Hand-over after the visit to the restaurant group.

They are short of floor staff. They want a self-driving robot that carries three trays of dishes from the kitchen to the tables, waits while guests help themselves, and drives back. Staff choose the table on a screen on the robot.

**Load**
- 10 kg on each tray, 30 kg in all.
- Any tray takes a 280 mm plate and dishes 150 mm high, and can be reached from both sides.

**Size**
- At most 520 mm wide, 600 mm long and 1,200 mm high; at most 75 kg empty.
- It must turn round on the spot in a 750 mm aisle.

**Travel**
- 1.0 m/s on the level; 9.5 hours on a charge.
- Dry indoor floors with 10 degree ramps, 20 mm door sills and 40 mm lift gaps, fully loaded.

**Safety**
- A stop button within reach of a standing adult halts it within 0.5 m from full speed on the level.
- It stays put on the ramp without power, yet staff can push it away by hand when it is switched off.
- It sees obstacles over at least 270 degrees around it, close to the floor, and notices a touch at the front.

**Charging dock** (exists already)
- Two sprung contacts, 8 mm across, at 74 and 123 mm above the floor, 5 A. The robot may arrive 30 mm off centre.
- Its own contacts must be dead away from the dock.

**Surroundings and service**
- IP20, but drinks spilled on the trays must not reach the electronics.
- Fuses and circuit boards are reached with the robot on its wheels. A drive wheel is changed without taking down the tray structure.

Volume is 1,000 a year. We cut, fold, weld and machine metal in house. Regular suppliers cast, forge, extrude, mould plastics and rubber, coat, and assemble electronics.

**Design reasoning**

**Turning in 750 mm**

The aisle decides the layout. A square-cornered body at the full 520 x 600, turning about its own middle, sweeps 2 x √(260² + 300²) = 794 mm, which is too much. With the drive axle 100 mm from one end it sweeps 1,127 mm. So I put two driven wheels at the middle, casters at the four corners, and make the body 464 x 544 with its corners cut back. The widest sweep is then at the ends of the bumper, about 319 mm from the centre, or 640 mm across.

Mass matters on the ramp. At 75 kg plus 30 kg the slope pulls with 179 N, which is 7.4 N m on each 165 mm wheel. I aim for 64 kg empty and size the drive for 95 kg loaded: 95 x 9.81 x sin 10° = 162 N, or 6.7 N m a wheel. A bought 6.5 inch hub motor gives 7 N m rated and 18 N m peak, and needs no reducer. At 1.0 m/s it turns at 116 rpm.

**Keeping two wheels of six on the floor**

The casters stand 350 mm apart along the robot. At the foot of a 10 degree ramp, wheels fixed between them would hang about 15 mm in the air, so the drive wheels must be sprung. A trailing arm is the usual answer. With its pivot at axle height and an arm of 100 mm, a stop at 1.25 m/s² puts 60 N on each tyre and changes its load by 60 x 82.5 / 100 = 50 N, up or down with the direction of travel. A straight vertical slide does not do this, so I take the slide, with 15 mm of travel up and 17 mm down.

The spring is compressed from 141 to 92 mm at about 3.1 N/mm and presses with 152 N. With the weight of wheel and carrier the tyre bears 200 N, and 153 N at the foot of the ramp. At a friction of 0.6 the two tyres hold 240 N and 184 N, both above 162 N.

Each carrier runs on two hardened 12 mm shafts in four ball bushings. The wheel's overhang gives 200 x 55.5 mm = 11 N m. Side grip of 120 N, 115 mm below the middle of the bushings, adds 14 N m. Over 60 mm between bushings and two shafts, plus the direct push, that is about 240 N on a bushing, and about 290 N with the slide fully up, against some 400 N that an LM12UU is rated for. The motor's axle has a flat 9.6 mm wide, pressed into its seat by two M6 set screws at about 4 kN each: 8,000 x 4.8 mm = 38 N m, against the 18 N m peak. A damper on each slide is light outward, so that the tyre follows the floor while the casters climb.

Foot, shafts and head close the spring in, so the whole module is built on the bench and slides in from the side like a drawer. Four screws hold it, and a screwed rail closes the floor's edge outside it.

**Carrying trays that both sides can reach**

A single rear column would leave three sides open, but each upper tray would hang from one end: 100 N at about 200 mm is 20 N m a tray. An arch over the length of the robot holds each upper tray at both ends and leaves both long sides free. Its legs lean in by 3 degrees, so the trays get shorter upward.

The legs are four uprights of 20 x 40 aluminium extrusion, joined by a folded aluminium bow that also takes the screen and speakers. They are bolted to four tabs of a 4 mm S355 deck plate. A push of 150 N fore or aft at the roof is what tips the loaded robot. If the tabs share it evenly with no help from the roof, each bends with 150 x 811 / 4 = 30 N m; 74 x 4² / 6 = 197 mm³ gives 154 MPa at the fold, and beside the lowest screw it is 163 MPa. Allowing for local peaks I expect 0.6 of yield at most.

The upper trays lie on 3 mm aluminium carriers, which sag about 2 mm under 100 N at the middle. The smallest tray floor leaves 383 x 317 mm for its mat. The lowest point above any tray is the cover of the stop button's contacts, 177 mm over the top mat.

**A gap that sees, and keeps a screwdriver out**

One lidar on the roof would miss shins and chair legs, so I put it between base and deck, in a gap from 224 to 251 mm above the floor. Four 16 mm posts and a 40 mm cable duct cross the gap and hide about 32 degrees. Two depth cameras look ahead for drops and low objects.

No screwdriver fits 27 mm. The side covers and base front therefore hang on pins in the top plate and are held by level screws. Raised by 6 mm, they draw off under the standing arch.

The boards lie above the battery. The way to them is down through the deck: bottom tray, deck lid, then the lid that carries the lidar, four machine screws each. A gasket and a collar round the lidar are meant to keep spills out.

**Making 1,000 a year**

That volume pays for injection moulds, so the shells, the trays and all covers but the flat top one are moulded in ABS, drafted, with walls of mostly 3 mm. It does not pay for stamping dies, so the chassis is laser-cut and folded steel on a 6 mm floor. Mounting blocks and rails are sawn from aluminium bar. Motors, casters, slide shafts and bushings, sensors, battery, driver and computer are bought.

**Power and stopping**

The battery holds 25.6 V x 20 Ah = 512 Wh. The controller lets go at 5%, which keeps enough to release the brakes; the rest gives 486 / 50 W = 9.7 h. The stop button makes the motors ramp down in 0.8 s, and then the brakes close. They hold 2 x 10 / 0.0825 = 242 N against 162 N. A button at the rear lifts them while it is held, also with the robot off. The charging bars sit behind a diode.

Motor leads have a loop for the slide's travel. The upper harness climbs through the duct and between the rear uprights to a plug behind the liner. Base front and rear have in-line plugs.

Assembly runs upward from the floor: walls, caster frames, shelf, top plate, drive modules, deck, arch, upper trays. Boards and lidar go in through the deck, then the bottom tray and the base covers go on. The battery comes last, from below, so nothing is live before.

**Check against the brief**

- Load and trays: 10 kg in the middle of each tray met (100 x 382 / 4 / 598 = 16 MPa in a carrier, which yields at 193), 10 kg at one long edge to be tested; 280 mm plates and 150 mm dishes met, from both sides.
- Size: 464 x 544 x 1,088 mm, met. Turning: 640 mm in 750 mm, met. Mass: 64 kg by estimate, met.
- Speed: 1.0 m/s met, as 200 W at 7 N m is 273 rpm. Endurance: 9.7 h at a mean draw of 50 W, which has to be measured with the ballast in. A pack that has lost 3% of its capacity already misses 9.5 h, so room for a larger one has to be worked out.
- Ramp: climbing and standing met on dry floors at 64 kg empty (about 16 N of caster drag makes 178 N against 240 N, and at the foot the rear casters still stand level), but to be tested with ballast up to 75 kg, as the grip at the foot is then 184 N against 179 N; stopping on the way down, when the uphill casters carry little, is to be tested. The 6.7 N m leaves out rolling drag and becomes 7.4 N m with that ballast, so a long ramp runs the motors over their rating; how warm they get is to be tested, and if it is too much, stronger motors must go in. On wet tile at a friction of 0.3 to 0.35 the tyres hold only 7 to 9 degrees, and with the ballast 6.7 at worst (0.3 x 400 / 1,030 = sin 6.7°). The set-up instructions therefore demand a covering on ramps over 6 degrees that holds 179 / 306 = 0.58 when drinks are spilled.
- Sill: missed. From standstill the front casters would need about 500 N, twice the grip, so the robot needs a run-up; I estimate 0.5 to 0.7 m/s, more than the 0.3 m/s that the controller allows when it sees anything within 1 m ahead. A narrow sill also lifts the drive wheels 5 mm further than the slides' free travel of 15 mm, so there the buffers are pressed and casters may leave the floor. Would the restaurants lay long wedges at each sill? If not, it needs larger casters and more slide travel, and room for both has to be worked out.
- Gap: the front casters need about 170 N with an even load, or 170 x 630 / 532 = 201 N with ballast up to 75 kg empty, against 240 N. Met when the gap is crossed squarely; uneven loads and slanting crossings are to be tested.
- Stop: 0.4 m, met as long as the controls react within 0.1 s, which has to be measured; if they are slower, the ramp-down must be shortened. The button is on the rear corner of the roof, about 1,050 mm up and within reach. Holding without power: met. Pushing by hand: met on the level (about 932 x 0.03 = 28 N) when the robot is switched off at its power button; with the main switch off, or the stop button down, the brakes stay closed. Unless the restaurants agree to use that switch for service only, the release needs a feed ahead of it. On the ramp someone must hold 162 N with one hand on the button, 277 mm above the floor: a low handle and a speed-limiting release must be added.
- View: about 328 degrees at the height of the gap, but missed close to the floor: anything lower is seen only ahead, by the cameras and the ultrasonic sensor. More ultrasonic sensors must watch the floor at the sides and rear; how many, where, and how their leads part when a cover comes off has to be worked out. Touch: the switches open after 1.5 of the bumper's 6 mm, met across the bumper's 400 mm and up to its top edge at 118 mm; missed above it and on the outer 32 mm at each side, where a touch goes unnoticed, and the bumper does not absorb a full-speed impact. A soft touch-sensing pad must cover both outer strips and the front up to the screen, except for the lidar's gap, the other sensors, the light strips and the speaker grille. The controller slows the robot to 0.3 m/s within 1 m of anything that lidar or cameras see in its path. That takes (1² - 0.3²) / (2 x 1.25) = 0.36 m, and 0.1 m more while the controls react, and it cuts the energy of an impact from 48 to 4.3 J, or from 53 to 4.7 J with ballast up to 75 kg empty; whoever steps in closer, or leans in above their view, is hit harder. Impact tests must set the pad's thickness and confirm that speed.
- Dock: bars of 88 x 14 mm at both heights, which allow (88 - 8) / 2 = 40 mm off centre, dead off the dock, met.
- IP20: missed from below. The left side wall's 35 mm air hole and the caster frames' cable windows lead from the wheel bays to the boards, and a 12.5 mm ball must not pass; they need guards. Spills: to be tested.
- Service: boards, the fuses on the power board, and wheel met. The battery comes out downward, with the robot on blocks, and changing the main switch means taking the deck off.

The price of the tyres' grip is lightly loaded casters. On the empty robot they keep about 230 N, so a sideways push of 115 x 270 / 1,066 = 29 N at the roof starts to lift one side. About 628 x 135 / 1,066 = 80 N tips it over, so it needs wider-set casters and ballast in the floor, worked out within 520 mm and 75 kg; the ballast costs torque and grip on the ramp, and running time, of which only 0.2 h is spare. If the supply fails at full speed, the brakes alone stop the robot and it nods, by up to 7 degrees by my estimate. A reserve supply must carry controls, motors and open brakes through the 0.8 s ramp; its capacity, its place and its circuit have to be worked out. The cliff sensors sit too close to the casters to stop it at speed; the cameras must find a drop first. Magnetic strips come with the robot and are laid 1 m before each open stair. They also stop it, through the sensors in its floor: 0.4 m of braking and 0.1 m for the controls to react leave about 0.5 m.

The model that follows has none of these: casters and slides for the sill, wider-set casters with ballast, the further ultrasonic sensors, the touch-sensing pad, the reserve supply, the larger battery, the guards for IP20, and the handle and release for the ramp. Each holds up its release, the first unless wedges are laid.

design.py (build123d, millimetres) builds the pieces and their assembly, and ends with product, the parts list, where each made piece names the folder of its shop programs. Its other words: bodies: what moves as one, the first standing still; joins: how the copies of a body hold; joints: a tree, each at 0 in the pose drawn; stops: copies that meet at the end of a range; followers: pushed along until they touch; rolls: how it runs on the floor; springs: their two ends; cables: drawn only; order: each copy with the way it comes from, and how far; show: about six seconds of the product at work; along: threaded on before the wire is fixed; carries: the load of its use; yearly: how many are made in a year; spec: the ratings, loads, sizes and flows of such a product; drives: what moves each axis; tools: tool points with their payload. Part 1 of 4:

FILE: design.py
"""Restaurant tray delivery robot: two sprung hub motors and four casters under an arch that carries three trays."""

import functools
import math

from build123d import *


# ---------------------------------------------------------------- sizes: mouldings
WALL = 3
INSIDE_R = WALL / 2  # inside corners between walls
DRAFT, PIN_DRAFT = 1, 0.6
SHUT_OFF = 3  # lean of an edge that runs along the pull, where the mould's halves shut on each other
BOSS_D, PILOT_D = 7.5, 2.8  # bosses for 3.5 tapping screws
WELL_D = 8.5  # room for a screw head

# The arch. Places along it are run lengths of its outer skin from the nearer foot; depths are measured in from that skin.
MID = 4  # the arch stands this far behind the drive axle
DECK_Z, ROOF_Z, ARCH_HALF = 251, 1066, 244
LEAN, CROWN, CORNER_R = 3, 2, 105
ARCH_DEEP, SPLIT, SEAM = 35, 21, 0.5
HEAD_SEAM, HEAD_GAP = 563, 1.2
ROOF_SEAM_HEADING = 70  # behind the screen
REAR_SEAM = 710
LINER_FOOT, LINER_TOP = 55, 712
# rows: run, half width, width of the bevel, rise of the face
FRONT_ROWS = [(0, 198, 12, -5), (15, 197, 13, -2), (34, 194, 14, 0), (54, 189, 14, 0), (89, 176, 14, 0), (124, 166, 14, 0), (169, 159, 14, 0),
              (269, 151, 14, 0), (409, 144.5, 14, 0), (563, 138, 14, 0), (610, 136, 14, 0), (635, 135, 17, 3), (655, 134, 24, 8), (690, 132, 24, 6), (730, 130.5, 17, 0)]
ROOF_ROWS = [(-140, 127, 13, 0), (-110, 125, 13, 0), (-24, 115, 13, 0), (56, 102, 13, 0), (145, 94, 13, 0)]  # run from the middle of the roof
REAR_ROWS = [(0, 198, 13, 0), (24, 196, 13, 0), (49, 188, 13, 0), (73, 171, 13, 0), (97, 149, 13, 0), (124, 132, 13, 0), (169, 120, 13, 0),
             (299, 112, 13, 0), (540, 100, 13, 0), (710, 93.5, 13, 0), (760, 93, 13, 0)]
LINER_BEVEL = 9
SHELL_BOSS_X = 63
SHELL_BOSS_RUNS = {"front": (135, 350, 510), "head": (582, 648), "rear": (135, 350, 582)}
SHELL_RIB_RUNS = (200, 270, 420, 480)
LINER_SCREW_RUNS = (125, 345, 586, 680)
LINER_SEAT, LINER_BOSS_D, LINER_WELL_D = 16, 11.5, 7.2  # the liners' bosses meet the shells' at this depth
ROOF_BOSSES = [(x, y) for x in (-50, 50) for y in (-75, 75)]
ROOF_RIB_X, ROOF_RIB_Y = (34, 68), 124  # these bear on the roof bow when the stop button is struck
ROOF_LINER_BOSSES = [(x * side, y) for side in (-1, 1) for x, y in ((96, -60), (81, 50))]
GRILLE_RUN, GRILLE_COUNT, GRILLE_PITCH, GRILLE_D = 675, (39, 6), (4.4, 4.4), 2.4
GRILLE_HALF, GRILLE_SUNK = (87, 14), 0.4
BUTTON_X, BUTTON_RUN, BUTTON_HOLE = 20, 26, 16.2  # 16 mm panel buttons
STOP_HEADING, STOP_HOLE, STOP_SEAT = 45, 22.5, 1.2  # 22 mm stop button, IEC 60947-5-1
POD_HALF, POD_FRONT, POD_BOTTOM, POD_CHAMFER = 36, 127, 90, 22  # cover of the stop button's contacts, from the middle of the roof

SCREEN_TOP, SCREEN_TILT = (-147, 1088), 33
HOUSING_W, HOUSING_H, HOUSING_R, HOUSING_WALL, HOUSING_SUNK = 222, 148, 20, 2.5, 7
BLEND_W, BLEND_H, BLEND_END = 6, 3, 36  # the head shell rises to meet the housing, up to this far above the middle of the screen
GLASS_W, GLASS_H, GLASS_T = 214, 140, 2
LCD_W, LCD_H, LCD_T = 184, 115, 4.5  # 8 inch panel, 172 x 108 active
HOUSING_BOSSES = [(x, y) for x in (-100, 100) for y in (-28, 28)]
HOUSING_PILOT, HOUSING_WELL_D = 10, 4.2  # the bosses are cored from under the glass

# trays: half width, half length, height of the lower edge, skirt under the floor
TRAYS = {"top": (203, 178, 791, 3), "middle": (203, 190, 548, 3), "bottom": (198, 202, 303, 0)}
TRAY_R, TRAY_RIM, TRAY_END, TRAY_RIM_W, TRAY_END_W = 32, 17, 38, 10, 18
TRAY_CREST_R = 1.2  # inside the hollow rim
TRAY_SLOPE = (18, 75)  # the end walls rise between these distances from the side
TRAY_SCREWS = [(x, y) for x in (-110, 110) for y in (-110, 110)]  # under the mat
TRAY_SCREW_D = {"top": 3, "middle": 3, "bottom": 4}
MAT_T = 2

BASE_TOP, BASE_BOTTOM, BASE_HALF = 224, 35, 201
SIDE_X, SIDE_CROWN_R, SIDE_CROWN_Z = 232, 1900, 140
SIDE_ROWS = [(195, 235, 34, 42), (208, 229, 38, 39), (236, 197, 110, 14)]  # x, half length, lower edge, corner radius
PANEL_HALF, PANEL_BOTTOM, PANEL_R, GROOVE_W, GROOVE_DEEP = 203, 104, 20, 2.5, 1
SIDE_SCREW_Y, LOW_SCREW_Z = 80, 56
# No screwdriver fits the lidar gap: the side covers and the base front each hang on two pins of the top plate, held down by two level screws from outside
COVER_PIN_D, COVER_PIN_L, COVER_LIFT = 4, 8, 6  # ISO 2338, pressed in flush with the plate's underside; a cover that is raised this far draws off over its pins
SIDE_PIN_X = 212
SIDE_PINS = [(SIDE_PIN_X, -SIDE_SCREW_Y), (SIDE_PIN_X, SIDE_SCREW_Y)]
DECK_ROWS = [(180, 221, 303, 55), (207, 221, 303, 55), (233, 190, 272, 24)]  # x, half length, top, corner radius
DECK_CORE_HALF = 186

NOSE_Y, NOSE_R, NOSE_EDGE_R = -263, 815, 20
NOSE_FACET = ((191, -240), (201, -229))
NOSE_SEAM_Y, NOSE_TAB_Y, NOSE_TAB_HALF = -175, -142, 82
NOSE_PIN_X = 150
NOSE_PINS = [(-NOSE_PIN_X, -192), (NOSE_PIN_X, -192)]
EYE_X, EYE_Y, EYE_Z, EYE_ANGLE = 68, -244, 203, 23
EYE_VALLEY_X, EYE_FLANK, EYE_R, EYE_BOTTOM = 122, 42, 11, 181
WINDOW_W, WINDOW_H, WINDOW_T, WINDOW_RIM = 81, 17, 1, 2.5
LIGHT_PATH = [(89, 174), (132, 174), (161, 192), (169, 206), (179, 216)]
LIGHT_W, LIGHT_PLAY = 6.1, 0.3
LIGHT_GATE_X, LIGHT_GATE_ROOM, LIGHT_GATE_LIP = 100, 4, 0.8  # a pocket behind the face of the base front clears each light guide's gate
SONAR_Z, SONAR_D, SONAR_HOLE = 149, 34, 20.4  # M20 sensor
BUMPER_HALF, BUMPER_TOP, BUMPER_PROUD, BUMPER_DEEP, BUMPER_TRAVEL = 200, 118, 10, 8, 6
BUMPER_RIB_Z, BUMPER_RIB_HALF, BUMPER_RIB_DEEP, BUMPER_RIB_T = (84, 95, 106), 160, 17, 1.9
BEAM_HALF, BEAM_OFF, BEAM_Y = 58, 11, -245  # two deep ribs take a knock between the guide pins
BACKSTOP_X, BACKSTOP_HALF = (45, 130), 14  # cross ribs that land on the front caster frame at the end of the stroke
TAIL_TOP_Y, TAIL_Y, TAIL_KNEE_Z, TAIL_FOOT_Y = 247, 254, 75, 241
TAIL_FACET = ((189, 252), (201, 238))
TAIL_SEAM_Y, TAIL_SCREW_X, TAIL_SCREW_Z, TAIL_LOW_X = 222, 177, (97, 190), 45
PAD_HALF, PAD_Z, PAD_Y = 57, (48, 140), 256
CONTACT_Z, CONTACT_W, CONTACT_H, CONTACT_T, CONTACT_STUD_X, HOLDER_T, HOLDER_WALL = (74, 123), 88, 14, 2, 30, 13, 2.2

CHASSIS_Y = -5  # middle of the casters
FLOOR_Z, FLOOR_T, PLATE_T, SIDE_WALL_T, LIGHT_T = 33, 6, 4, 3, 2
FLOOR_TOP = FLOOR_Z + FLOOR_T
FLOOR_REAR, FLOOR_NOSE_R = 236, 809.5
VENTS = [(190, 118), (178, 118), (190, 130)]  # the square grid has holes and webs of one plate thickness
FLOOR_SEAM_Y, FLOOR_SEAM_W, FLOOR_SEAM_DEEP = (-197, 185), 0.6, 0.3
COVER_BLOCK_X, COVER_BLOCK_T, COVER_BLOCK_H, COVER_BLOCK_SCREWS, COVER_BLOCK_TAP = (-8, 24), 16, 25, [(6, 0), (16, 0)], 13
WHEEL_GAP, RAIL_T, RAIL_HALF, RAIL_SCREWS, RAIL_ACCESS_D = 88, 12, 105, [(0, y) for y in (-97, 97)], 10  # a screwed rail closes each wheel's opening
RAIL_X = BASE_HALF - RAIL_T / 2
CASTER_X, CASTER_Y, CASTER_TOP, CASTER_D, CASTER_W, CASTER_TRAIL, CASTER_OPENING = 135, 175, 108, 75, 26, 21, 122
CASTER_HOLES = [(x, y) for x in (-37.5, 37.5) for y in (-22.5, 22.5)]  # 75 x 45 plate caster
CASTER_TURN = {"front left": 30, "front right": -10, "rear left": 0, "rear right": 0}
TOP_Z = BASE_TOP - WALL  # upper face of the top plate
TOP_UNDER = TOP_Z - PLATE_T
TOP_FRONT = -200
WALL_X, WALL_END, WALL_MIDDLE, FLANGE_X = 72, 180, 106, 54
LEDGE_SCREWS = [(FLANGE_X, y * end) for end in (-1, 1) for y in (130, 166)]
WALL_SCREWS = [(FLANGE_X, y * end) for end in (-1, 1) for y in (149, 170)]
WALL_DOWELS = [(47, 159 * end) for end in (-1, 1)]
DOWEL_D, DOWEL_L, DOWEL_FIT = 5, 12, 0.02  # ISO 2338, pressed into the floor
HATCH_SIZE, HATCH_GAP = (135, 276, 4), 0.5  # width, length, corner radius: the battery comes out downward on this plate
HATCH_SCREWS = [(FLANGE_X, 128 * end) for end in (-1, 1)]
FRAME_OUT, FRAME_IN, FRAME_HALF, FRAME_SILL = 225, 108, 192, 170
POST_X, POST_Y, POST_D = 135, 157, 16
FRAME_TOP_SCREWS = [(side * (POST_X + x), -POST_Y) for side in (-1, 1) for x in (-22, 36)]
BOX_Y, BOX_SIZE, BOX_EARS = -159, (146, 76, 31), [(x, y) for x in (-82, 82) for y in (-24, 24)]
RISER_Y, RISER_SIZE = -205, (44, 10, 4)  # slot for the leads that come up from the floor
LEAD_X, LEAD_CLIPS, CLIP_TAB = 79.5, [(24, 150), (88, 188)], 12  # the motor leads run along the side walls, through clips at these y and z
FAN_Z, FAN_PITCH = 184, 32  # 40 mm fan
BATTERY_SIZE, PAD_T, PAD_FREE, PAD_PITCH, BATTERY_PLAY = (128, 196, 104), 3.5, 5, (70, 116), 1
BATTERY_PLUG_AT, BATTERY_SPOUT, BATTERY_PLUG_SIZE, BATTERY_PLUG_EARS = (-34, -11), (20, 11, 16), (30, 16.5, 15), [(-21, 0), (21, 0)]
BATTERY_POLES, POLE_D, POLE_DEEP = [(-3.6, 0), (3.6, 0)], 5, 8
PAD_SIZE = (44, 36, 3)  # width, length, corner radius
STRAP_W, STRAP_END, STRAP_SCREWS = 20, 126, [(0, y) for y in (-117, 117)]  # holds the battery on its hatch
MAIN_AT, MAIN_SIZE, MAIN_ROCKER, MAIN_SCREWS = (-70, 203), (60, 19, 45), (32, 16), [(x, 0) for x in (-25, 25)]  # main switch, worked through the lidar gap from behind
MAIN_POLES, MAIN_POLE_Z, MAIN_POLE_SIZE = (-16, 16), 203, (12, 8, 12)
CRADLE_SCREWS = [(x, y) for x in (-50, 50) for y in (-84, 84)]
BATTERY_Z = FLOOR_TOP + LIGHT_T + PAD_T
SHELF_Z = BATTERY_Z + BATTERY_SIZE[2] + PAD_T
SHELF_HALF, SHELF_SCREW_Y, SHELF_SCREW_Z = 103, 91, 168
STANDOFF_H, BOARD_T = 8, 1.6
BOARD_Z = SHELF_Z + STANDOFF_H
POWER_SIZE, POWER_Y = (126, 100), 52
CONTROL_SIZE, CONTROL_Y = (126, 80), -60
BOARD_HOLE_IN, FUSE_AT = 6, (-28, -20)
LIDAR_TOP, LIDAR_D, LIDAR_BASE, LIDAR_PITCH, LIDAR_MOUNT_PITCH, LIDAR_STANDOFF = 248, 70, 77, 62, 92, 16
# The way to both boards, from under the bottom tray: width, length and corner radius of each opening and lid
BOARD_WINDOW, LID_SIZE, DECK_WINDOW, DECK_LID_SIZE = (130, 208, 4), (152, 240, 8), (158, 246, 10), (196, 252, 8)
LID_SCREWS, DECK_LID_SCREWS = [(x, y) for x in (-55, 55) for y in (-112, 112)], [(x, y) for x in (-89, 89) for y in (-70, 70)]
LID_T, GASKET_T, GASKET_FREE = 3, 0.8, 1
LID_Z = TOP_Z + GASKET_T
LID_TOP, LIDAR_Z = LID_Z + LID_T, LID_Z - LIDAR_STANDOFF + LID_T
LIDAR_SEAL = (LIDAR_D - 1.2, 86, 3)  # bore, outside, thickness: a collar that keeps spills out of the base
DUCT_Y, DUCT_SIZE, DUCT_WALL, DUCT_OPENING, DUCT_COLLAR = 188, (40, 50), 2, (34, 44, 4), 7
COVER_PLUG_AT, COVER_PLUG_SIZE = (-54, -208), (16, 34, 10)
CAMERA_SIZE, CAMERA_BEHIND, CAMERA_SCREW_X, CAMERA_LEG_Y = (74, 18, 20), 4.5, 22, -198
CAMERA_BRACKET_SCREWS = [(x, -180) for x in (-26, 26)]
TOP_COVER_SCREWS = [(x, y) for x in (-172, 172) for y in (-80, 90)]
GUIDE_X, GUIDE_Z, GUIDE_D, BLOCK_Y, BLOCK_W, BUMPER_BOSS_Y = 45, 62, 8, (-236, -198), 30, -256
BLOCK_H, BLOCK_SCREWS = 35, [(0, y) for y in (-10, 10)]
GUIDE_SIDE_PLAY = 1.5  # lets the bumper swing about one pin when it is struck beyond the other
SWITCH_X, SWITCH_Y, SWITCH_Z, SWITCH_SCREWS = 70, -217, 58, [(0, y) for y in (-7, 7)]
SWITCH_H, SWITCH_TRAVEL, PLUNGER_Y = 26, 8, SWITCH_Y - 24
CLIFF_X, CLIFF_Y, CLIFF_SCREWS = 80, -241, [(x, 0) for x in (-13, 13)]
MAGNET_X, MAGNET_Y, MAGNET_WINDOW = 16, -192, (58, 30, 4)  # the strip sensors hang through one window, flush with the underside and clear of the steel

WHEEL_D, WHEEL_W, WHEEL_X, RIM_D = 165, 50, 157.5, 136  # 6.5 inch hub motor
AXLE_Z, AXLE_D, AXLE_FLATS = WHEEL_D / 2, 17, 14
# Each wheel slides straight up and down on two shafts, so that neither thrust nor braking changes its load: 200 N, and 153 N at the foot of a 10 degree ramp.
# At a friction of 0.6 (dry floors only) both tyres hold 240 N, against 162 N that pull the loaded robot down that ramp. The casters of the empty robot keep 235 N.
SLIDE_X, SLIDE_W, SHAFT_Y, SHAFT_D, SHAFT_SEAT, SHAFT_PLAY = 102, 32, 50, 12, 4.5, 0.1
BUMP, DROOP = 15, 17  # the crest and the foot of a 10 degree ramp each take 15
BUSHING_D, BUSHING_L = 21, 30  # LM12UU
TOWER_W, TOWER_TOP, TOE_Y, TOE_H, BELLY_HALF, BELLY_Z = 32, 160, 87, 12, 25, 61
DAMPER_Y, DAMPER_D, DAMPER_L, DAMPER_STROKE, DAMPER_ROD, DAMPER_THREAD = 80, 16, 75, 40, (6, 65), 10  # one damper on each slide, and its rod's diameter and length
DAMPER_RATES = (300, 1000)  # N s/m, drawn out and pushed in: light outward, so that the tyre stays on the floor while the casters climb a step
CARRIER_INSIDE_R, CARRIER_EDGE_R, CARRIER_CLAMP_HOLES = 9, 1, [(-30, 75), (30, 75)]  # the holes hold the blank on the mill
BAR_T, FOOT_HALF, FOOT_DIP_HALF, FOOT_DIP, HEAD_HALF = 12, 100, 37, 8, 90
FOOT_WINDOW, FOOT_WINDOWS = (18, 24, 6), [(0, y) for y in (-15, 15)]  # dirt falls through these
# A drive module slides in from the side like a drawer, with its spring shut in, until foot and head meet four blocks; four screws draw it onto them.
FOOT_SCREW_Y, HEAD_SCREW_Y, MODULE_PLAY, MODULE_HOLE = 92, 64, 1, 5.8  # ISO 273 coarse, M5
MOUNT_T, MOUNT_Y, MOUNT_SCREWS = 10, (-7, 35), [(0, 9), (0, 29)]
MOUNT_X = SLIDE_X - SLIDE_W / 2 - MOUNT_T / 2
# The axle cap is screwed down solid, so that it braces the carrier and its screws do not bend the towers in; two set screws press the axle's flat into its seat
CAP_L, CAP_H, CAP_PLAY = 56, 23, 0.3
CAP_SCREWS = [(x, y) for x in (-8.5, 8.5) for y in (-19, 19)]
SET_SCREW_L, SET_SCREWS = 12, [(x, 0) for x in (-9, 9)]
SPRING_D, SPRING_WIRE, SPRING_FITTED, SPRING_FREE, SPRING_COILS = 30, 2.8, 92, 141, 10
BUFFER_D, BUFFER_H, BUFFER_STUD, DROOP_PAD_H, DROOP_PAD_Y = 20, 20, 12, 2, 71
RETURN_D, RETURN_WIRE, RETURN_FREE, RETURN_COILS = 13, 1, 25.5, 6

# keyed sockets: x, y on their board, and x, y, width on the bought boxes
POWER_SOCKETS = {"battery": (BATTERY_PLUG_AT[0], -38), "drive": (-34, 41), "link": (1, -43), "computer": (26, -43), "fan": (40, -43), "charge": (-53, 26), "head": (-3, 42), "stop": (11.5, 42),
                 "power button": (26.5, 42), "release button": (41, 42), "left brake": (-53, 35), "right brake": (54, 33), "enable": (-13, 42)}
CONTROL_SOCKETS = {"link": (1, 24), "battery": (28, 33), "bus": (44, 33), "computer": (54, -8), "sonar": (0, -33),
                   **{f"{side} {name}": (way * x, -33) for side, way in (("left", -1), ("right", 1)) for name, x in (("magnet", 14), ("bumper", 24.5), ("cliff", 35), ("light", 45.5))}}
COMPUTER_SOCKETS = {"left camera": (-52, 27, 14), "right camera": (52, 27, 14), "supply": (38, 27, 10), "controller": (6, 27, 10), "lidar": (-38, 27, 10), "head": (-58, -27, 15)}
DRIVER_SOCKETS = {"right motor": (-56, -27, 26), "left motor": (56, -27, 26), "supply": (34, 27, 18), "enable": (56, 27, 10), "bus": (-44, 27, 12)}

# ---------------------------------------------------------------- sizes: arch frame
UPRIGHT_X, UPRIGHT_W, UPRIGHT_T, UPRIGHT_DEPTH, UPRIGHT_TOP, UPRIGHT_BEVEL = 52, 40, 20, 11.5, 692, 22
UPRIGHT_FLANGE, UPRIGHT_WEB, UPRIGHT_SLOT = 4.5, 10, 6
UPRIGHT_IN = UPRIGHT_DEPTH + UPRIGHT_T
FOOT_RUNS, FOOT_TAB = (35, 65, 95), (34, 108)
FOOT_BEND_R, DECK_PLATE_END = 2 * PLATE_T, 222  # inner radius of the tabs; between them the plate ends short of their bends
BOW_T, BOW_HALF, BOW_FOOT, BOW_RUNS, BOW_UNDER_ROOF, BOW_UNDER_GLASS = 3, 72, 596, (608, 632), 11, 29
CARRIER_T, TAB_HALF, TAB_H, TAB_SCREW_H, TIE_H, TIE_SCREW_X = 3, 72, 29, 18, 22, 40
SPEAKER_X, SPEAKER_PITCH = 43, 72
INTERFACE_SIZE, INTERFACE_PITCH = (130, 72), (120, 62)
HARNESS_DEPTH, CLAMP_RUNS = 20, (180, 330, 530)
ARCH_PLUG_RUN, ARCH_PLUG_SIZE = 105, (29, 44, 22)
DECK_STANDOFFS = [*TRAY_SCREWS, *((x, y + CHASSIS_Y - MID) for x, y in DECK_LID_SCREWS)]
DECK_STANDOFF = TRAYS["bottom"][2] - WALL - DECK_Z - PLATE_T

LEAD_IN = 0.5  # chamfer of bores and shaft ends
CLEAR = {3: 3.4, 4: 4.5, 5: 5.5, 6: 6.6, 8: 9}  # ISO 273 clearance holes
WIDE_CLEAR = {3: 3.8, 4: 4.8}  # where a moulding's screws lie over 300 apart: room for the scatter of its shrinkage
CLINCH = {4: (5.4, 7.9, 2), 5: (6.4, 8.7, 2), 6: (8.7, 11, 4)}  # self-clinching nuts: hole in the sheet, body, height
BASE = (Align.CENTER, Align.CENTER, Align.MIN)
SIDES = (-1, 1)


def sin(degrees):
    return math.sin(math.radians(degrees))


def cos(degrees):
    return math.cos(math.radians(degrees))


def tan(degrees):
    return math.tan(math.radians(degrees))


# ---------------------------------------------------------------- drawing aids
def shifted(points, by):
    """The corners of a closed outline whose sides are moved inward, each by its own distance."""
    corners = [Vector(*p) for p in points]
    by = by if isinstance(by, list) else [by] * len(corners)
    hand = math.copysign(1, sum(a.cross(b).Z for a, b in zip(corners, corners[1:] + corners[:1])))
    ways = [(b - a).normalized() for a, b in zip(corners, corners[1:] + corners[:1])]
    normals = [Vector(-w.Y, w.X) * hand for w in ways]
    moved = []
    for k, corner in enumerate(corners):
        m, n = normals[k - 1], normals[k]
        moved.append((corner.X + (by[k - 1] * n.Y - by[k] * m.Y) / m.cross(n).Z, corner.Y + (by[k] * m.X - by[k - 1] * n.X) / m.cross(n).Z))
    return moved


def outline(points, radii=0):
    """A closed wire through the points, its corners rounded."""
    corners = [Vector(*p) for p in points]
    radii = radii if isinstance(radii, list) else [radii] * len(corners)
    turns = []
    for k, (corner, radius) in enumerate(zip(corners, radii)):
        back, on = (corners[k - 1] - corner).normalized(), (corners[(k + 1) % len(corners)] - corner).normalized()
        half = back.get_angle(on) / 2
        reach = radius / tan(half)
        turns.append((corner + back * reach, corner + (back + on).normalized() * (radius / sin(half) - radius), corner + on * reach))
    edges = []
    for k, turn in enumerate(turns):
        edges += [Edge.make_three_point_arc(*turn)] if radii[k] else []
        following = turns[(k + 1) % len(turns)][0]
        edges += [Edge.make_line(turn[2], following)] if (following - turn[2]).length > 1e-6 else []
    return Wire(edges)


def prism(plane, points, start, end, radii=0):
    """A rounded outline on a plane, extruded along that plane's normal."""
    return Solid.extrude(plane.offset(start) * Face(outline(points, radii)), plane.z_dir * (end - start))


def oblong(x0, x1, y0, y1):
    return [(x0, y0), (x1, y0), (x1, y1), (x0, y1)]


def both_sides(points):
    """Half an outline, completed by its mirror image in x."""
    return list(points) + [(-x, y) for x, y in reversed(points)]


def block(x, y, z):
    return prism(Plane.XY, oblong(*sorted(x), *sorted(y)), *sorted(z))


def tapered(sections):
    """A ruled solid through (plane, points, radii) sections."""
    return Solid.make_loft([plane * outline(points, radii) for plane, points, radii in sections], ruled=True)


def peg(tip, way, d, length, draft=DRAFT):
    """A drafted boss: d across at its tip, growing along `way` toward its root."""
    return Solid.make_cone(d / 2, d / 2 + length * tan(draft), length, Plane(origin=tip, z_dir=way))


def pilot(mouth, way, depth):
    """The cored hole of a tapping screw."""
    return peg(mouth, way, PILOT_D, depth, -PIN_DRAFT)


def folded(plane, line, thickness, start, end, radius=None):
    """Sheet bent along a centre line, with an inner radius of one thickness unless another is given, and extruded along the plane's normal."""
    points, radius = [Vector(*p) for p in line], radius or thickness
    ways = [(b - a).normalized() for a, b in zip(points, points[1:])]
    left, right, turns = [], [], []
    for point, before, after in zip(points, ways[:1] + ways, ways + ways[-1:]):
        out = Vector(-(before + after).Y, (before + after).X) * (thickness / 2 / (1 + before.dot(after)))
        left.append(tuple(point + out)[:2])
        right.append(tuple(point - out)[:2])
        turns.append(round(before.cross(after).Z, 6))
    radii = [[0 if not turn else radius if turn * hand > 0 else radius + thickness for turn in turns] for hand in (1, -1)]
    return prism(plane, left + right[::-1], start, end, radii[0] + radii[1][::-1])


def rod(start, way, d, length):
    return Solid.make_cylinder(d / 2, length, Plane(origin=start, z_dir=way))


def holes(plane, points, d, depth):
    """Plain holes into the piece being built; tapped ones have their thread's major diameter."""
    with Locations(plane), Locations(*points):
        Hole(d / 2, depth)


def countersunk(plane, points, size, depth, clear=CLEAR):
    """Holes for ISO 10642 screws, whose heads are 2.24 d across."""
    with Locations(plane), Locations(*points):
        CounterSinkHole(clear[size] / 2, 1.12 * size, depth, counter_sink_angle=90)


def opening(plane, centre, size, depth, play=0):
    """A rounded opening of that width, length and corner radius in the piece being built."""
    width, length, radius = size
    add(prism(plane, about(centre, oblong(-width / 2 - play, width / 2 + play, -length / 2 - play, length / 2 + play)), -depth, depth, radius + play), mode=Mode.SUBTRACT)


def mouths(piece, d):
    """The rims of a piece's bores of that diameter."""
    return piece.edges().filter_by(GeomType.CIRCLE).filter_by(lambda edge: abs(2 * edge.radius - d) < 0.01)


def creases(body, hollow=False):
    """The edges at which a body's skin turns by 55 degrees or more: its ridges, or else its hollow corners."""
    sides = {}
    for face in body.faces():
        for edge in face.edges():
            sides.setdefault(edge, []).append(face.normal_at(edge @ 0.5))
    return ShapeList(edge for edge, (near, *far) in sides.items() if far and near.get_angle(far[0]) > 55 and (near.cross(far[0]).dot(edge % 0.5) < 0) == hollow)


def about(centre, points):
    return [(centre[0] + x, centre[1] + y) for x, y in points]


def paired(x, y, points=((0, 0),)):
    """A pattern about (x, y), on the left and on the right."""
    return [point for side in SIDES for point in about((side * x, y), points)]


def square(pitch_x, pitch_y):
    return [(x * pitch_x / 2, y * pitch_y / 2) for x in SIDES for y in SIDES]


def underside(z):
    """A plane that looks down, with y kept and x reversed."""
    return Plane(origin=(0, 0, z), x_dir=(-1, 0, 0), z_dir=(0, 0, -1))


def level(z):
    return Plane.XY.offset(z)


def facing_front(y):
    """A plane with x and z as its axes, looking toward -y."""
    return Plane.XZ.offset(-y)


def eased(rows, at):
    """The values at `at` on smooth curves through the rows, which never overshoot them."""
    k = min(max(sum(row[0] <= at for row in rows) - 1, 0), len(rows) - 2)
    step = rows[k + 1][0] - rows[k][0]
    t = (at - rows[k][0]) / step
    values = []
    for column in range(1, len(rows[0])):
        rates = [(b[column] - a[column]) / (b[0] - a[0]) for a, b in zip(rows, rows[1:])]
        slopes = [rates[0], *(2 * p * q / (p + q) if p * q > 0 else 0 for p, q in zip(rates, rates[1:])), rates[-1]]
        values.append((1 + 2 * t) * (1 - t) ** 2 * rows[k][column] + t * t * (3 - 2 * t) * rows[k + 1][column] + step * t * (1 - t) * ((1 - t) * slopes[k] - t * slopes[k + 1]))
    return values


# ---------------------------------------------------------------- the arch's spine and frames
_across = ARCH_HALF - CORNER_R * (cos(LEAN) - sin(CROWN))
_up = ROOF_Z - DECK_Z - CORNER_R * (cos(CROWN) - sin(LEAN))
ROOF_R = (_across * cos(LEAN) - _up * sin(LEAN)) / (sin(CROWN) * cos(LEAN) - (1 - cos(CROWN)) * sin(LEAN))
LEG = (_across - ROOF_R * sin(CROWN)) / sin(LEAN)
CORNER_END = LEG + CORNER_R * math.radians(90 - LEAN - CROWN)
HALF_RUN = CORNER_END + ROOF_R * math.radians(CROWN)
ROOF_SEAM = LEG + CORNER_R * math.radians(ROOF_SEAM_HEADING - LEAN)
ARCH_ROWS = sorted(FRONT_ROWS + [(HALF_RUN + r[0], *r[1:]) for r in ROOF_ROWS] + [(2 * HALF_RUN - r[0], *r[1:]) for r in REAR_ROWS])

HALF_TURN = Rot(0, 0, 180)
FRONT_LEG = Pos(0, MID - ARCH_HALF, DECK_Z) * Rot(-LEAN, 0, 0)  # x across, y depth, z run
REAR_LEG = Pos(0, MID + ARCH_HALF, DECK_Z) * HALF_TURN * Rot(-LEAN, 0, 0)
LEGS = (FRONT_LEG, REAR_LEG)
ROOF = Pos(0, MID, ROOF_Z)
SCREEN = Pos(0, *SCREEN_TOP) * Rot(90 - SCREEN_TILT, 0, 0) * Pos(0, -HOUSING_H / 2, 0)  # z out of the glass
CHASSIS = Pos(0, CHASSIS_Y, 0)
CHASSIS_ENDS = (CHASSIS, CHASSIS * HALF_TURN)
NOSE_AXIS_Y = NOSE_Y + NOSE_R


def station(run):
    """The arch's section plane at that run: x across, y inward, z onward."""
    near = min(run, 2 * HALF_RUN - run)
    if near <= LEG:
        heading, y, z = LEAN, near * sin(LEAN) - ARCH_HALF, DECK_Z + near * cos(LEAN)
    elif near <= CORNER_END:
        heading = LEAN + math.degrees((near - LEG) / CORNER_R)
        y = LEG * sin(LEAN) - ARCH_HALF + CORNER_R * (cos(LEAN) - cos(heading))
        z = DECK_Z + LEG * cos(LEAN) + CORNER_R * (sin(heading) - sin(LEAN))
    else:
        heading = 90 - math.degrees((HALF_RUN - near) / ROOF_R)
        y, z = -ROOF_R * cos(heading), ROOF_Z - ROOF_R * (1 - sin(heading))
    if run > HALF_RUN:
        heading, y = 180 - heading, -y
    return Pos(0, MID + y, z) * Rot(-heading, 0, 0)


def seen_from(frame, place):
    return frame.inverse() * place


def on_leg(leg, run):
    """The run along the whole arch of a run up one leg."""
    return run if leg is FRONT_LEG else 2 * HALF_RUN - run


STOP_PLACE = station(on_leg(REAR_LEG, LEG + CORNER_R * math.radians(STOP_HEADING - LEAN))) * Pos(0, STOP_SEAT, 0) * Rot(90, 0, 0)  # z outward


def arch_section(run, inset, liner):
    half, bevel, rise = eased(ARCH_ROWS, run)
    flare = (eased(ARCH_ROWS, run + 1)[0] - eased(ARCH_ROWS, run - 1)[0]) / 2
    half -= inset * (math.hypot(1, flare) - 1)
    if liner:
        points, radii = [(half + 1, SPLIT - 1), (half - LINER_BEVEL, ARCH_DEEP)], [0, 6 - inset]
    else:
        points, radii = [(half + 0.3, SPLIT + 2), (half - 1.2, 12), (half - bevel, -rise)], [0, 6 - inset, 6 - inset]
    points = both_sides(points)
    return outline(shifted(points, [inset] * (len(points) - 1) + [-inset / 3]), radii + radii[::-1])


def arch_loft(frame, start, end, inset=0, liner=False):
    """The white shell's or the liner's body between two runs, its skin moved in by `inset`."""
    count = round(abs(end - start) / (9 if abs(end - start) < 450 else 14))
    runs = [start + (end - start) * k / count for k in range(count + 1)]
    return Solid.make_loft([arch_section(run, inset, liner).moved(seen_from(frame, station(run))) for run in sorted(runs)])


def under_arch(frame, depth):
    """All that lies deeper than `depth` under the arch's skin."""
    def at(run):
        return (seen_from(frame, station(run)) * Pos(-400, depth, 0)).position

    corner, total = (LEG + CORNER_END) / 2, 2 * HALF_RUN
    edges = [Edge.make_line(at(-100), at(LEG)), Edge.make_three_point_arc(at(LEG), at(corner), at(CORNER_END)),
             Edge.make_three_point_arc(at(CORNER_END), at(HALF_RUN), at(total - CORNER_END)),
             Edge.make_three_point_arc(at(total - CORNER_END), at(total - corner), at(total - LEG)),
             Edge.make_line(at(total - LEG), at(total + 100)), Edge.make_line(at(total + 100), at(-100))]
    return Solid.extrude(Face(Wire(edges)), (frame.inverse() * Pos(800, 0, 0)).position - frame.inverse().position)


def liner_screws(leg, runs=LINER_SCREW_RUNS):
    """x and run of the screws that hold a leg's liner to its white shell."""
    rows = [(run, *eased(ARCH_ROWS, on_leg(leg, run))) for run in runs]
    return [(side * round(half - bevel - 2.5), run) for run, half, bevel, _ in rows for side in SIDES]


def tab_run(tray):
    """The run of the screws that hold a tray's carrier."""
    return round((TRAYS[tray][2] + TAB_SCREW_H - DECK_Z + (UPRIGHT_IN + PLATE_T) * sin(LEAN)) / cos(LEAN))


# ---------------------------------------------------------------- white shells
def shell_bosses(leg, points, tip):
    """Screw bosses behind a leg's white shell, ending at depth `tip`."""
    for x, run in points:
        inside = WALL - eased(ARCH_ROWS, on_leg(leg, run))[2]
        add(peg((x, tip, run), (0, -1, 0), BOSS_D, tip - inside + 1))
        add(pilot((x, tip, run), (0, -1, 0), tip - inside + 0.9), mode=Mode.SUBTRACT)


def shell_ribs(leg):
    for run in SHELL_RIB_RUNS:
        half, bevel, _ = eased(ARCH_ROWS, on_leg(leg, run))
        reach = half - bevel - 2
        add(tapered([(facing_front(2), oblong(-reach, reach, run - 0.95, run + 0.95), 0), (facing_front(9), oblong(8 - reach, reach - 8, run - 0.75, run + 0.75), 0)]))


def upright_bosses(shell):
    return [(side * SHELL_BOSS_X, run) for run in SHELL_BOSS_RUNS[shell] for side in SIDES]


def make_front_shell():
    end = HEAD_SEAM - HEAD_GAP / 2
    with BuildPart() as shell:
        add(arch_loft(FRONT_LEG, 0, end))
        add(arch_loft(FRONT_LEG, -1, end + 1, WALL), mode=Mode.SUBTRACT)
        add(under_arch(FRONT_LEG, SPLIT), mode=Mode.SUBTRACT)
        shell_ribs(FRONT_LEG)
        shell_bosses(FRONT_LEG, upright_bosses("front"), UPRIGHT_DEPTH)
        shell_bosses(FRONT_LEG, liner_screws(FRONT_LEG, LINER_SCREW_RUNS[:2]), LINER_SEAT)
    return shell.part


def make_rear_shell():
    with BuildPart() as shell:
        add(arch_loft(REAR_LEG, on_leg(REAR_LEG, 0), on_leg(REAR_LEG, REAR_SEAM)))
        add(arch_loft(REAR_LEG, on_leg(REAR_LEG, -1), on_leg(REAR_LEG, REAR_SEAM + 1), WALL), mode=Mode.SUBTRACT)
        add(under_arch(REAR_LEG, SPLIT), mode=Mode.SUBTRACT)
        shell_ribs(REAR_LEG)
        shell_bosses(REAR_LEG, upright_bosses("rear"), UPRIGHT_DEPTH)
        shell_bosses(REAR_LEG, liner_screws(REAR_LEG), LINER_SEAT)
        holes(facing_front(0), [(side * BUTTON_X, BUTTON_RUN) for side in SIDES], BUTTON_HOLE, 2 * WALL)
    return shell.part


def screen_window(frame):
    """The opening round the screen housing."""
    return housing_body(-SEAM, 10).moved(seen_from(frame, SCREEN))


def grille_field(start, end):
    """A slab over the speaker grille, between two heights above its flat floor."""
    half_w, half_h = GRILLE_HALF
    low, high = (Vector(0, GRILLE_SUNK - eased(ARCH_ROWS, run)[2], run) for run in (GRILLE_RUN - half_h, GRILLE_RUN + half_h))
    floor = Plane(origin=(low + high) / 2, x_dir=(1, 0, 0), z_dir=Vector(1, 0, 0).cross(high - low))
    return prism(floor, oblong(-half_w, half_w, -half_h, half_h), start, end, 2)


def screen_blend(skin):
    """The ramp on the head shell's skin, below and beside the screen housing."""
    screen, x, y = seen_from(FRONT_LEG, SCREEN), HOUSING_W / 2 - HOUSING_R, HOUSING_R - HOUSING_H / 2
    half = [(along, y, 0) for along in range(0, int(x), 13)] + [(x, y, turn) for turn in range(0, 90, 18)] + [(x, up, 90) for up in range(int(y), BLEND_END + 1, 10)]
    sections = []
    for side, (x, y, turn) in [(-1, row) for row in half[:0:-1]] + [(1, row) for row in half]:
        def on_skin(out, above):
            top = screen * Pos(side * (x + (HOUSING_R + out) * sin(turn)), y - (HOUSING_R + out) * cos(turn), 0)
            inward = (top * Pos(0, 0, -1)).position - top.position
            return min((hit for hit, _ in skin.find_intersection_points(Axis(top.position, inward))), key=lambda hit: hit.dot(inward)) - inward * above

        rise = BLEND_H * min(1, (BLEND_END - y) / 25 - 0.1)
        sections.append(Wire.make_polygon([on_skin(0, rise), on_skin(BLEND_W + 1, -0.6), on_skin(0, -2)]))
    return Solid.make_loft(sections)


def make_head_shell():
    start, end = HEAD_SEAM + HEAD_GAP / 2, ROOF_SEAM - SEAM / 2
    with BuildPart() as shell:
        add(arch_loft(FRONT_LEG, start, end))
        add(screen_blend(shell.part))
        add(arch_loft(FRONT_LEG, start - 1, end + 1, WALL), mode=Mode.SUBTRACT)
        add(under_arch(FRONT_LEG, SPLIT), mode=Mode.SUBTRACT)
        add(screen_window(FRONT_LEG), mode=Mode.SUBTRACT)
        shell_bosses(FRONT_LEG, upright_bosses("head")[:2], UPRIGHT_DEPTH)
        shell_bosses(FRONT_LEG, upright_bosses("head")[2:], UPRIGHT_DEPTH - BOW_T)
        shell_bosses(FRONT_LEG, liner_screws(FRONT_LEG, LINER_SCREW_RUNS[2:]), LINER_SEAT)
        add(grille_field(-WALL, -1))
        add(grille_field(0, 2), mode=Mode.SUBTRACT)
        with Locations(facing_front(-5)), Locations((0, GRILLE_RUN)), GridLocations(*GRILLE_PITCH, *GRILLE_COUNT):
            Hole(GRILLE_D / 2, 8)
    return shell.part


def roof_cover_body(inset, past=0):
    seat = Plane(seen_from(ROOF, STOP_PLACE)).offset(-inset)
    with BuildPart() as body:
        add(arch_loft(ROOF, ROOF_SEAM + SEAM / 2 - past, on_leg(REAR_LEG, REAR_SEAM + SEAM) + past, inset))
        add(Solid.make_cone(16 + inset / 2, 26 + inset / 2, 6, seat), mode=Mode.SUBTRACT)  # flat seat of the stop button
    return body.part


def roof_inside(y):
    """Height of the roof cover's inner face below the top of the roof."""
    return -WALL - y * y / (2 * ROOF_R)


def roof_cover_moulding():
    with BuildPart() as cover:
        add(roof_cover_body(0))
        add(roof_cover_body(WALL, 1), mode=Mode.SUBTRACT)
        add(under_arch(ROOF, SPLIT), mode=Mode.SUBTRACT)
        add(screen_window(ROOF), mode=Mode.SUBTRACT)
        for points, tip in ((ROOF_BOSSES, BOW_UNDER_ROOF), (ROOF_LINER_BOSSES, LINER_SEAT)):
            for x, y in points:
                add(peg((x, y, -tip), (0, 0, 1), BOSS_D, tip + roof_inside(y) + 1))
                add(pilot((x, y, -tip), (0, 0, 1), tip + roof_inside(y) + 0.8), mode=Mode.SUBTRACT)
        for side in SIDES:
            ends = sorted(side * x for x in ROOF_RIB_X)
            add(tapered([(level(z), oblong(ends[0] - grow, ends[1] + grow, ROOF_RIB_Y - 0.8 - grow, ROOF_RIB_Y + 0.8 + grow), 0) for z, grow in ((-BOW_UNDER_ROOF, 0), (-2 * WALL, 0.1))]))
    return cover.part


def make_roof_cover():
    with BuildPart() as cover:
        add(roof_cover_moulding())
        holes(Plane(seen_from(ROOF, STOP_PLACE)), [(0, 0)], STOP_HOLE, 2 * WALL)
    return cover.part


def housing_body(inset, top):
    half_w, half_h, deep = HOUSING_W / 2 - inset, HOUSING_H / 2 - inset, 62
    rows = [(level(z), -z * tan(1.5)) for z in (top, -deep)]
    return tapered([(plane, oblong(-half_w - grow, half_w + grow, -half_h - grow, half_h + grow), HOUSING_R - inset + grow) for plane, grow in rows])


def make_screen_housing():
    ledge = GLASS_T + HOUSING_WALL
    with BuildPart() as housing:
        add(housing_body(0, 0))
        fillet(housing.faces().sort_by(Axis.Z)[-1].edges(), 1.2)
        add(housing_body(HOUSING_WALL, -ledge), mode=Mode.SUBTRACT)
        fillet(creases(housing.part, hollow=True), INSIDE_R)
        add(under_arch(SCREEN, HOUSING_SUNK), mode=Mode.SUBTRACT)
        with BuildSketch():
            RectangleRounded(GLASS_W + 1, GLASS_H + 1, HOUSING_R - 3.5)
        extrude(amount=-GLASS_T, mode=Mode.SUBTRACT)
        with BuildSketch():
            RectangleRounded(LCD_W + 2, LCD_H + 2, 2)
        extrude(amount=-ledge - 1, mode=Mode.SUBTRACT)
        for x, y in HOUSING_BOSSES:
            add(peg((x, y, -BOW_UNDER_GLASS), (0, 0, 1), BOSS_D, BOW_UNDER_GLASS - ledge + 1))
            add(pilot((x, y, -BOW_UNDER_GLASS), (0, 0, 1), HOUSING_PILOT), mode=Mode.SUBTRACT)
            add(peg((x, y, HOUSING_PILOT - BOW_UNDER_GLASS), (0, 0, 1), HOUSING_WELL_D, BOW_UNDER_GLASS), mode=Mode.SUBTRACT)
    return housing.part


# ---------------------------------------------------------------- liners
def leg_liner(leg):
    with BuildPart() as liner:
        add(arch_loft(leg, on_leg(leg, LINER_FOOT), on_leg(leg, LINER_TOP), liner=True))
        add(arch_loft(leg, on_leg(leg, LINER_FOOT - 1), on_leg(leg, LINER_TOP + 1), WALL, liner=True), mode=Mode.SUBTRACT)
        add(under_arch(leg, SPLIT + SEAM), mode=Mode.INTERSECT)
        for x, run in liner_screws(leg):
            add(peg((x, LINER_SEAT, run), (0, 1, 0), LINER_BOSS_D, ARCH_DEEP - LINER_SEAT - WALL + 0.5))
            add(peg((x, LINER_SEAT + WALL, run), (0, 1, 0), LINER_WELL_D, ARCH_DEEP), mode=Mode.SUBTRACT)
        holes(facing_front(LINER_SEAT), liner_screws(leg), 4, WALL + 1)
        with BuildSketch(facing_front(ARCH_DEEP + 1)), Locations(*[(0, tab_run(tray)) for tray in ("middle", "top")]):
            RectangleRounded(2 * TAB_HALF + 1, TIE_H + 1, 3)  # windows for the tie plates, behind the trays
        extrude(amount=WALL + 2, mode=Mode.SUBTRACT)
    return liner.part


def make_front_liner():
    return leg_liner(FRONT_LEG)


def make_rear_liner():
    return leg_liner(REAR_LEG)


def pod_body(inset):
    front, bottom, bevel = POD_FRONT + inset, inset - POD_BOTTOM, POD_CHAMFER - 0.6 * inset
    side = [(front - 2, -29), (front, bottom + bevel), (front + bevel, bottom), (POD_FRONT + 57, bottom), (POD_FRONT + 42, -52)]
    half = POD_HALF - inset
    with BuildPart() as pod:
        add(prism(Plane.YZ, side, -60, 60, [0, 8 - inset, 8 - inset, 0, 0]))
        add(prism(Plane.XZ, both_sides([(half, bottom - 1), (half + 5, -20)]), -250, 0), mode=Mode.INTERSECT)
        if inset == WALL:
            fillet(creases(pod.part), INSIDE_R)
    return pod.part


def below_roof_liner():
    """What the roof liner leaves to the liners of the legs."""
    return [block((-300, 300), (-60, 100), (500, LINER_TOP + SEAM)).moved(seen_from(ROOF, leg)) for leg in LEGS]

def roof_liner_body(inset):
    with BuildPart() as body:
        add(arch_loft(ROOF, LINER_TOP - 6 - inset, on_leg(REAR_LEG, LINER_TOP - 6 - inset), inset, liner=True))
        add(pod_body(inset))
    return body.part


def make_roof_liner():
    with BuildPart() as liner:
        add(roof_liner_body(0))
        fillet(creases(liner.part, hollow=True), INSIDE_R)
        add(roof_liner_body(WALL), mode=Mode.SUBTRACT)
        add(under_arch(ROOF, SPLIT + SEAM), mode=Mode.INTERSECT)
        add(below_roof_liner(), mode=Mode.SUBTRACT)
        for x, y in ROOF_LINER_BOSSES:
            add(peg((x, y, -LINER_SEAT), (0, 0, -1), LINER_BOSS_D, ARCH_DEEP - LINER_SEAT - WALL + 1.5))
            add(peg((x, y, -LINER_SEAT - WALL), (0, 0, -1), LINER_WELL_D, ARCH_DEEP), mode=Mode.SUBTRACT)
        holes(level(-LINER_SEAT), ROOF_LINER_BOSSES, 4, WALL + 1)
    return liner.part


# ---------------------------------------------------------------- trays
def tray_body(tray, inset):
    half_x, half_y, _, skirt = TRAYS[tray]

    def plan(z, in_x, in_y, radius):
        return level(z), oblong(in_x - half_x, half_x - in_x, in_y - half_y, half_y - in_y), radius

    low, high = -inset, TRAY_END + 2
    floor = skirt + WALL - inset
    with BuildPart() as body:
        add(tapered([plan(z, inset + z * tan(LEAN), inset + z * tan(LEAN), TRAY_R - inset - z * tan(LEAN)) for z in (low, high)]))
        crest = [(half_x + 1, -5), (half_x + 1, TRAY_RIM - inset), (half_x - TRAY_SLOPE[0], TRAY_RIM - inset), (half_x - TRAY_SLOPE[1], TRAY_END - inset)]
        add(prism(Plane.XZ, both_sides(crest), -250, 250, [0, 0, 30, 60, 60, 30, 0, 0]), mode=Mode.INTERSECT)
        add(tapered([plan(z, TRAY_RIM_W - inset - (z - floor) * tan(2), TRAY_END_W - inset - (z - floor) * tan(2), TRAY_R - TRAY_RIM_W + inset + (z - floor) * tan(2))
                     for z in (floor, high + 1)]), mode=Mode.SUBTRACT)
        fillet(creases(body.part, hollow=True), INSIDE_R + inset)
        if inset == WALL:
            fillet(creases(body.part).filter_by_position(Axis.Z, floor, high), TRAY_CREST_R)
    return body.part


def tray_notches(tray):
    """Where the carrier's tabs stand in the end walls."""
    half_y = TRAYS[tray][1]
    notch = both_sides([(TAB_HALF + 1 + (TAB_H + 2 - z) * tan(SHUT_OFF), z) for z in (-5, TAB_H + 2)])
    return [prism(Plane.XZ, notch, *sorted((end * (half_y - 8), end * 260))) for end in SIDES if TRAYS[tray][3]]


def tray_piece(tray):
    skirt = TRAYS[tray][3]
    with BuildPart() as piece:
        add(tray_body(tray, 0))
        add(tray_body(tray, WALL), mode=Mode.SUBTRACT)
        for notch in tray_notches(tray):
            add(notch, mode=Mode.SUBTRACT)
        countersunk(level(skirt + WALL), TRAY_SCREWS, TRAY_SCREW_D[tray], WALL + 1, WIDE_CLEAR)
    return piece.part


def make_top_tray():
    return tray_piece("top")


def make_middle_tray():
    return tray_piece("middle")


def make_bottom_tray():
    return tray_piece("bottom")


def mat_size(tray):
    """Width, length and corner radius."""
    half_x, half_y = TRAYS[tray][:2]
    return 2 * (half_x - TRAY_RIM_W - INSIDE_R), 2 * (half_y - TRAY_END_W - INSIDE_R), TRAY_R - TRAY_RIM_W - INSIDE_R


def mat_piece(tray):
    with BuildPart() as mat:
        with BuildSketch():
            RectangleRounded(*mat_size(tray))
        extrude(amount=MAT_T)
    return mat.part


def make_top_mat():
    return mat_piece("top")


def make_middle_mat():
    return mat_piece("middle")


def make_bottom_mat():
    return mat_piece("bottom")


# ---------------------------------------------------------------- covers of the deck and the base
def side_crown(inset):
    """The ball whose skin the side panels are cut from."""
    return Solid.make_sphere(SIDE_CROWN_R - inset, Plane(origin=(SIDE_X - SIDE_CROWN_R, 0, SIDE_CROWN_Z), x_dir=(0, 1, 0), z_dir=(0, 0, 1)))


def pillow_section(x, half, low, top, radius, inset):
    """One outline of a bevelled side panel."""
    return Plane.YZ.offset(x), oblong(inset - half, half - inset, low + inset, top - inset), radius - inset


def deck_body(inset):
    top = TRAYS["bottom"][2] - inset
    with BuildPart() as body:
        add(tapered([pillow_section(x - 0.5 * inset, half, 150, high, radius, inset) for x, half, high, radius in DECK_ROWS]))
        if inset == WALL:  # where the bevel begins
            split(bisect_by=level(DECK_Z - 20))
            fillet(body.edges().filter_by_position(Axis.X, DECK_ROWS[1][0] - WALL, DECK_ROWS[1][0]), INSIDE_R)
        add(side_crown(inset), mode=Mode.INTERSECT)
        mirror(about=Plane.YZ)
        rows = [(z, inset + (z - DECK_Z) * tan(LEAN)) for z in (DECK_Z - 10, top)]
        end = ARCH_HALF - SPLIT - SEAM
        core = tapered([(level(z), oblong(lean - DECK_CORE_HALF, DECK_CORE_HALF - lean, lean - end, end - lean), 0) for z, lean in rows])
        add(core.fillet(INSIDE_R, core.edges()) if inset == WALL else core)
    return body.part


def deck_trim():
    """The cover's lower edge, and its notches for the uprights."""
    half, inside = FOOT_TAB[1] + 2, ARCH_HALF - ARCH_DEEP - 2.5
    rows = [(z, (TRAYS["bottom"][2] - z) * tan(SHUT_OFF)) for z in (DECK_Z - 20, DECK_Z + 70)]
    notch = tapered([(level(z), oblong(-half - lean, half + lean, inside - lean, 260), 0) for z, lean in rows])
    return [block((-300, 300), (-300, 300), (100, DECK_Z)), notch, notch.mirror(Plane.XZ)]


def make_deck_cover():
    with BuildPart() as cover:
        add(deck_body(0))
        fillet(creases(cover.part, hollow=True).filter_by_position(Axis.Z, DECK_Z - 9, TRAYS["bottom"][2]), INSIDE_R)
        add(deck_body(WALL), mode=Mode.SUBTRACT)
        add(deck_trim(), mode=Mode.SUBTRACT)
        holes(level(TRAYS["bottom"][2]), TRAY_SCREWS, CLEAR[4], WALL + 1)
        opening(level(TRAYS["bottom"][2]), (0, CHASSIS_Y - MID), DECK_LID_SIZE, WALL + 1, SEAM)
    return cover.part


def make_deck_lid():
    """Lies flush in the deck cover, and bears the middle of the bottom tray."""
    with BuildPart() as lid:
        with BuildSketch():
            RectangleRounded(*DECK_LID_SIZE)
            with Locations(*paired(DECK_LID_SCREWS[-1][0] - 20, 0)):
                Circle(9, mode=Mode.SUBTRACT)  # finger holes
        extrude(amount=LID_T)
        countersunk(level(LID_T), DECK_LID_SCREWS, 4, LID_T)
    return lid.part


def side_body(inset):
    with BuildPart() as body:
        add(tapered([pillow_section(x - 0.6 * inset, half, low, 300, radius, inset) for x, half, low, radius in SIDE_ROWS]))
        add(side_crown(inset), mode=Mode.INTERSECT)
        top = BASE_TOP - inset
        add(prism(Plane.XZ, [(180, 0), (240, 0), (240, top - 20 * tan(0.7)), (180, top + 40 * tan(0.7))], -250, 250), mode=Mode.INTERSECT)
    return body.part


def side_trim():
    return block((150, BASE_HALF + SEAM), (-300, 300), (0, 300))


def side_cover_moulding():
    with BuildPart() as cover:
        add(side_body(0))
        add(side_body(WALL), mode=Mode.SUBTRACT)
        add(side_trim(), mode=Mode.SUBTRACT)
        fillet(creases(cover.part, hollow=True), INSIDE_R)
        edges = [prism(Plane.YZ, oblong(-PANEL_HALF - out, PANEL_HALF + out, PANEL_BOTTOM - out, 300), 210, 240, PANEL_R + out) for out in (GROOVE_W, 0)]
        add(edges[0].cut(edges[1], side_crown(GROOVE_DEEP)), mode=Mode.SUBTRACT)
        for side in SIDES:
            at = Vector(BASE_HALF, side * SIDE_SCREW_Y, LOW_SCREW_Z)
            add(peg(at, (1, 0, 0), WELL_D + 4.5, 25) & side_body(WALL / 2))
            add(peg(at + (WALL, 0, 0), (1, 0, 0), WELL_D, 25), mode=Mode.SUBTRACT)
        holes(Plane.YZ.offset(BASE_HALF), [(side * SIDE_SCREW_Y, LOW_SCREW_Z) for side in SIDES], CLEAR[4], WALL + 1)
    return cover.part


def make_side_cover():
    with BuildPart() as cover:
        add(side_cover_moulding())
        holes(level(BASE_TOP), SIDE_PINS, CLEAR[COVER_PIN_D], WALL + 1)
    return cover.part


def eye_place(side):
    """The middle of a depth window: x along it, y up, z out of the scoop's back wall."""
    return Pos(side * EYE_X, EYE_Y, EYE_Z) * Rot(0, 0, side * EYE_ANGLE) * Rot(90, 0, 0)


def eye_scoop(inset):
    valley = (EYE_VALLEY_X, EYE_Y + (EYE_VALLEY_X - EYE_X) * tan(EYE_ANGLE))
    plan = [(valley[0] - 120, valley[1] - 120 * tan(EYE_ANGLE)), valley, (valley[0] + 60, valley[1] - 60 * tan(EYE_FLANK)), (valley[0] + 60, -320), (valley[0] - 120, -320)]
    with BuildPart() as scoop:
        add(prism(Plane.XY, shifted(plan, [-inset, -inset, 0, 0, 0]), 150, 250, [0, EYE_R + 3 + inset, 0, 0, 0]))
        floor = Plane(origin=(0, -255, EYE_BOTTOM - inset), z_dir=(0, -sin(3), cos(3)))
        split(bisect_by=floor)
        sill = scoop.faces().sort_by(Axis.Z)[0].edges().filter_by(lambda edge: edge.center().Y > -262)
        fillet(sill, EYE_R + inset)
    return scoop.part


def nose_body(inset):
    face, top = NOSE_R - inset, BASE_TOP - inset
    with BuildPart() as body:
        with BuildSketch(Plane(origin=(0, NOSE_AXIS_Y, 0), x_dir=(0, -1, 0), z_dir=(-1, 0, 0))):
            rise = (face - math.hypot(NOSE_PIN_X, NOSE_AXIS_Y - TOP_FRONT)) * tan(0.7)
            add(Face(outline([(600, 20), (face, 20), (face, top - rise), (600, top - rise + (face - 600) * tan(0.7))], [0, 0, NOSE_EDGE_R - inset, 0])))
        revolve(axis=Axis((0, NOSE_AXIS_Y, 0), (0, 0, 1)))
        (x0, y0), (x1, y1) = NOSE_FACET
        plan = both_sides([(x0 - 3 * (x1 - x0), y0 - 3 * (y1 - y0)), (x1 - 1, y1 - 1), (x1 + 0.5, -110)])
        add(prism(Plane.XY, shifted(plan, inset), 0, 300), mode=Mode.INTERSECT)
        ceiling, back = BUMPER_TOP + 3 + inset, CHASSIS_Y - FRAME_OUT - WALL + inset
        add(prism(Plane.YZ, [(back, 0), (back, ceiling), (back - 60, ceiling + 60 * tan(DRAFT)), (back - 60, 0)], -250, 250, [0, INSIDE_R + inset, 0, 0]), mode=Mode.SUBTRACT)
        scoop = eye_scoop(inset)
        add([scoop, scoop.mirror(Plane.YZ)], mode=Mode.SUBTRACT)
        add(peg((0, NOSE_Y + 1 + inset, SONAR_Z), (0, -1, 0), SONAR_D + 1 + 2 * inset, 8, 10), mode=Mode.SUBTRACT)
        if inset == WALL:  # round the scoops, and on the ledge over the bumper
            corners = creases(body.part).filter_by_position(Axis.X, -NOSE_FACET[1][0] + 2 * WALL, NOSE_FACET[1][0] - 2 * WALL).filter_by_position(Axis.Y, NOSE_Y, TOP_FRONT)
            fillet(corners.filter_by_position(Axis.Z, EYE_BOTTOM - 2 * WALL, BASE_TOP) + corners.filter_by_position(Axis.Z, ceiling - 1, ceiling + 1), INSIDE_R)
    return body.part


def nose_trim():
    """The rear edges of the base front: its rim, and the seam against the top cover."""
    rim = NOSE_FACET[1][1] + 2
    seam = both_sides([(250, -50), (250, NOSE_SEAM_Y), (NOSE_TAB_HALF + 4, NOSE_SEAM_Y), (NOSE_TAB_HALF, NOSE_TAB_Y)])
    flank = [(rim, 0), *((y, TOP_Z - 1 + (y - NOSE_SEAM_Y) * tan(SHUT_OFF)) for y in (rim, -50)), (-50, 0)]
    return [prism(Plane.YZ, flank, 185, 250), prism(Plane.YZ, flank, -250, -185), prism(Plane.XY, seam, 0, 300)]
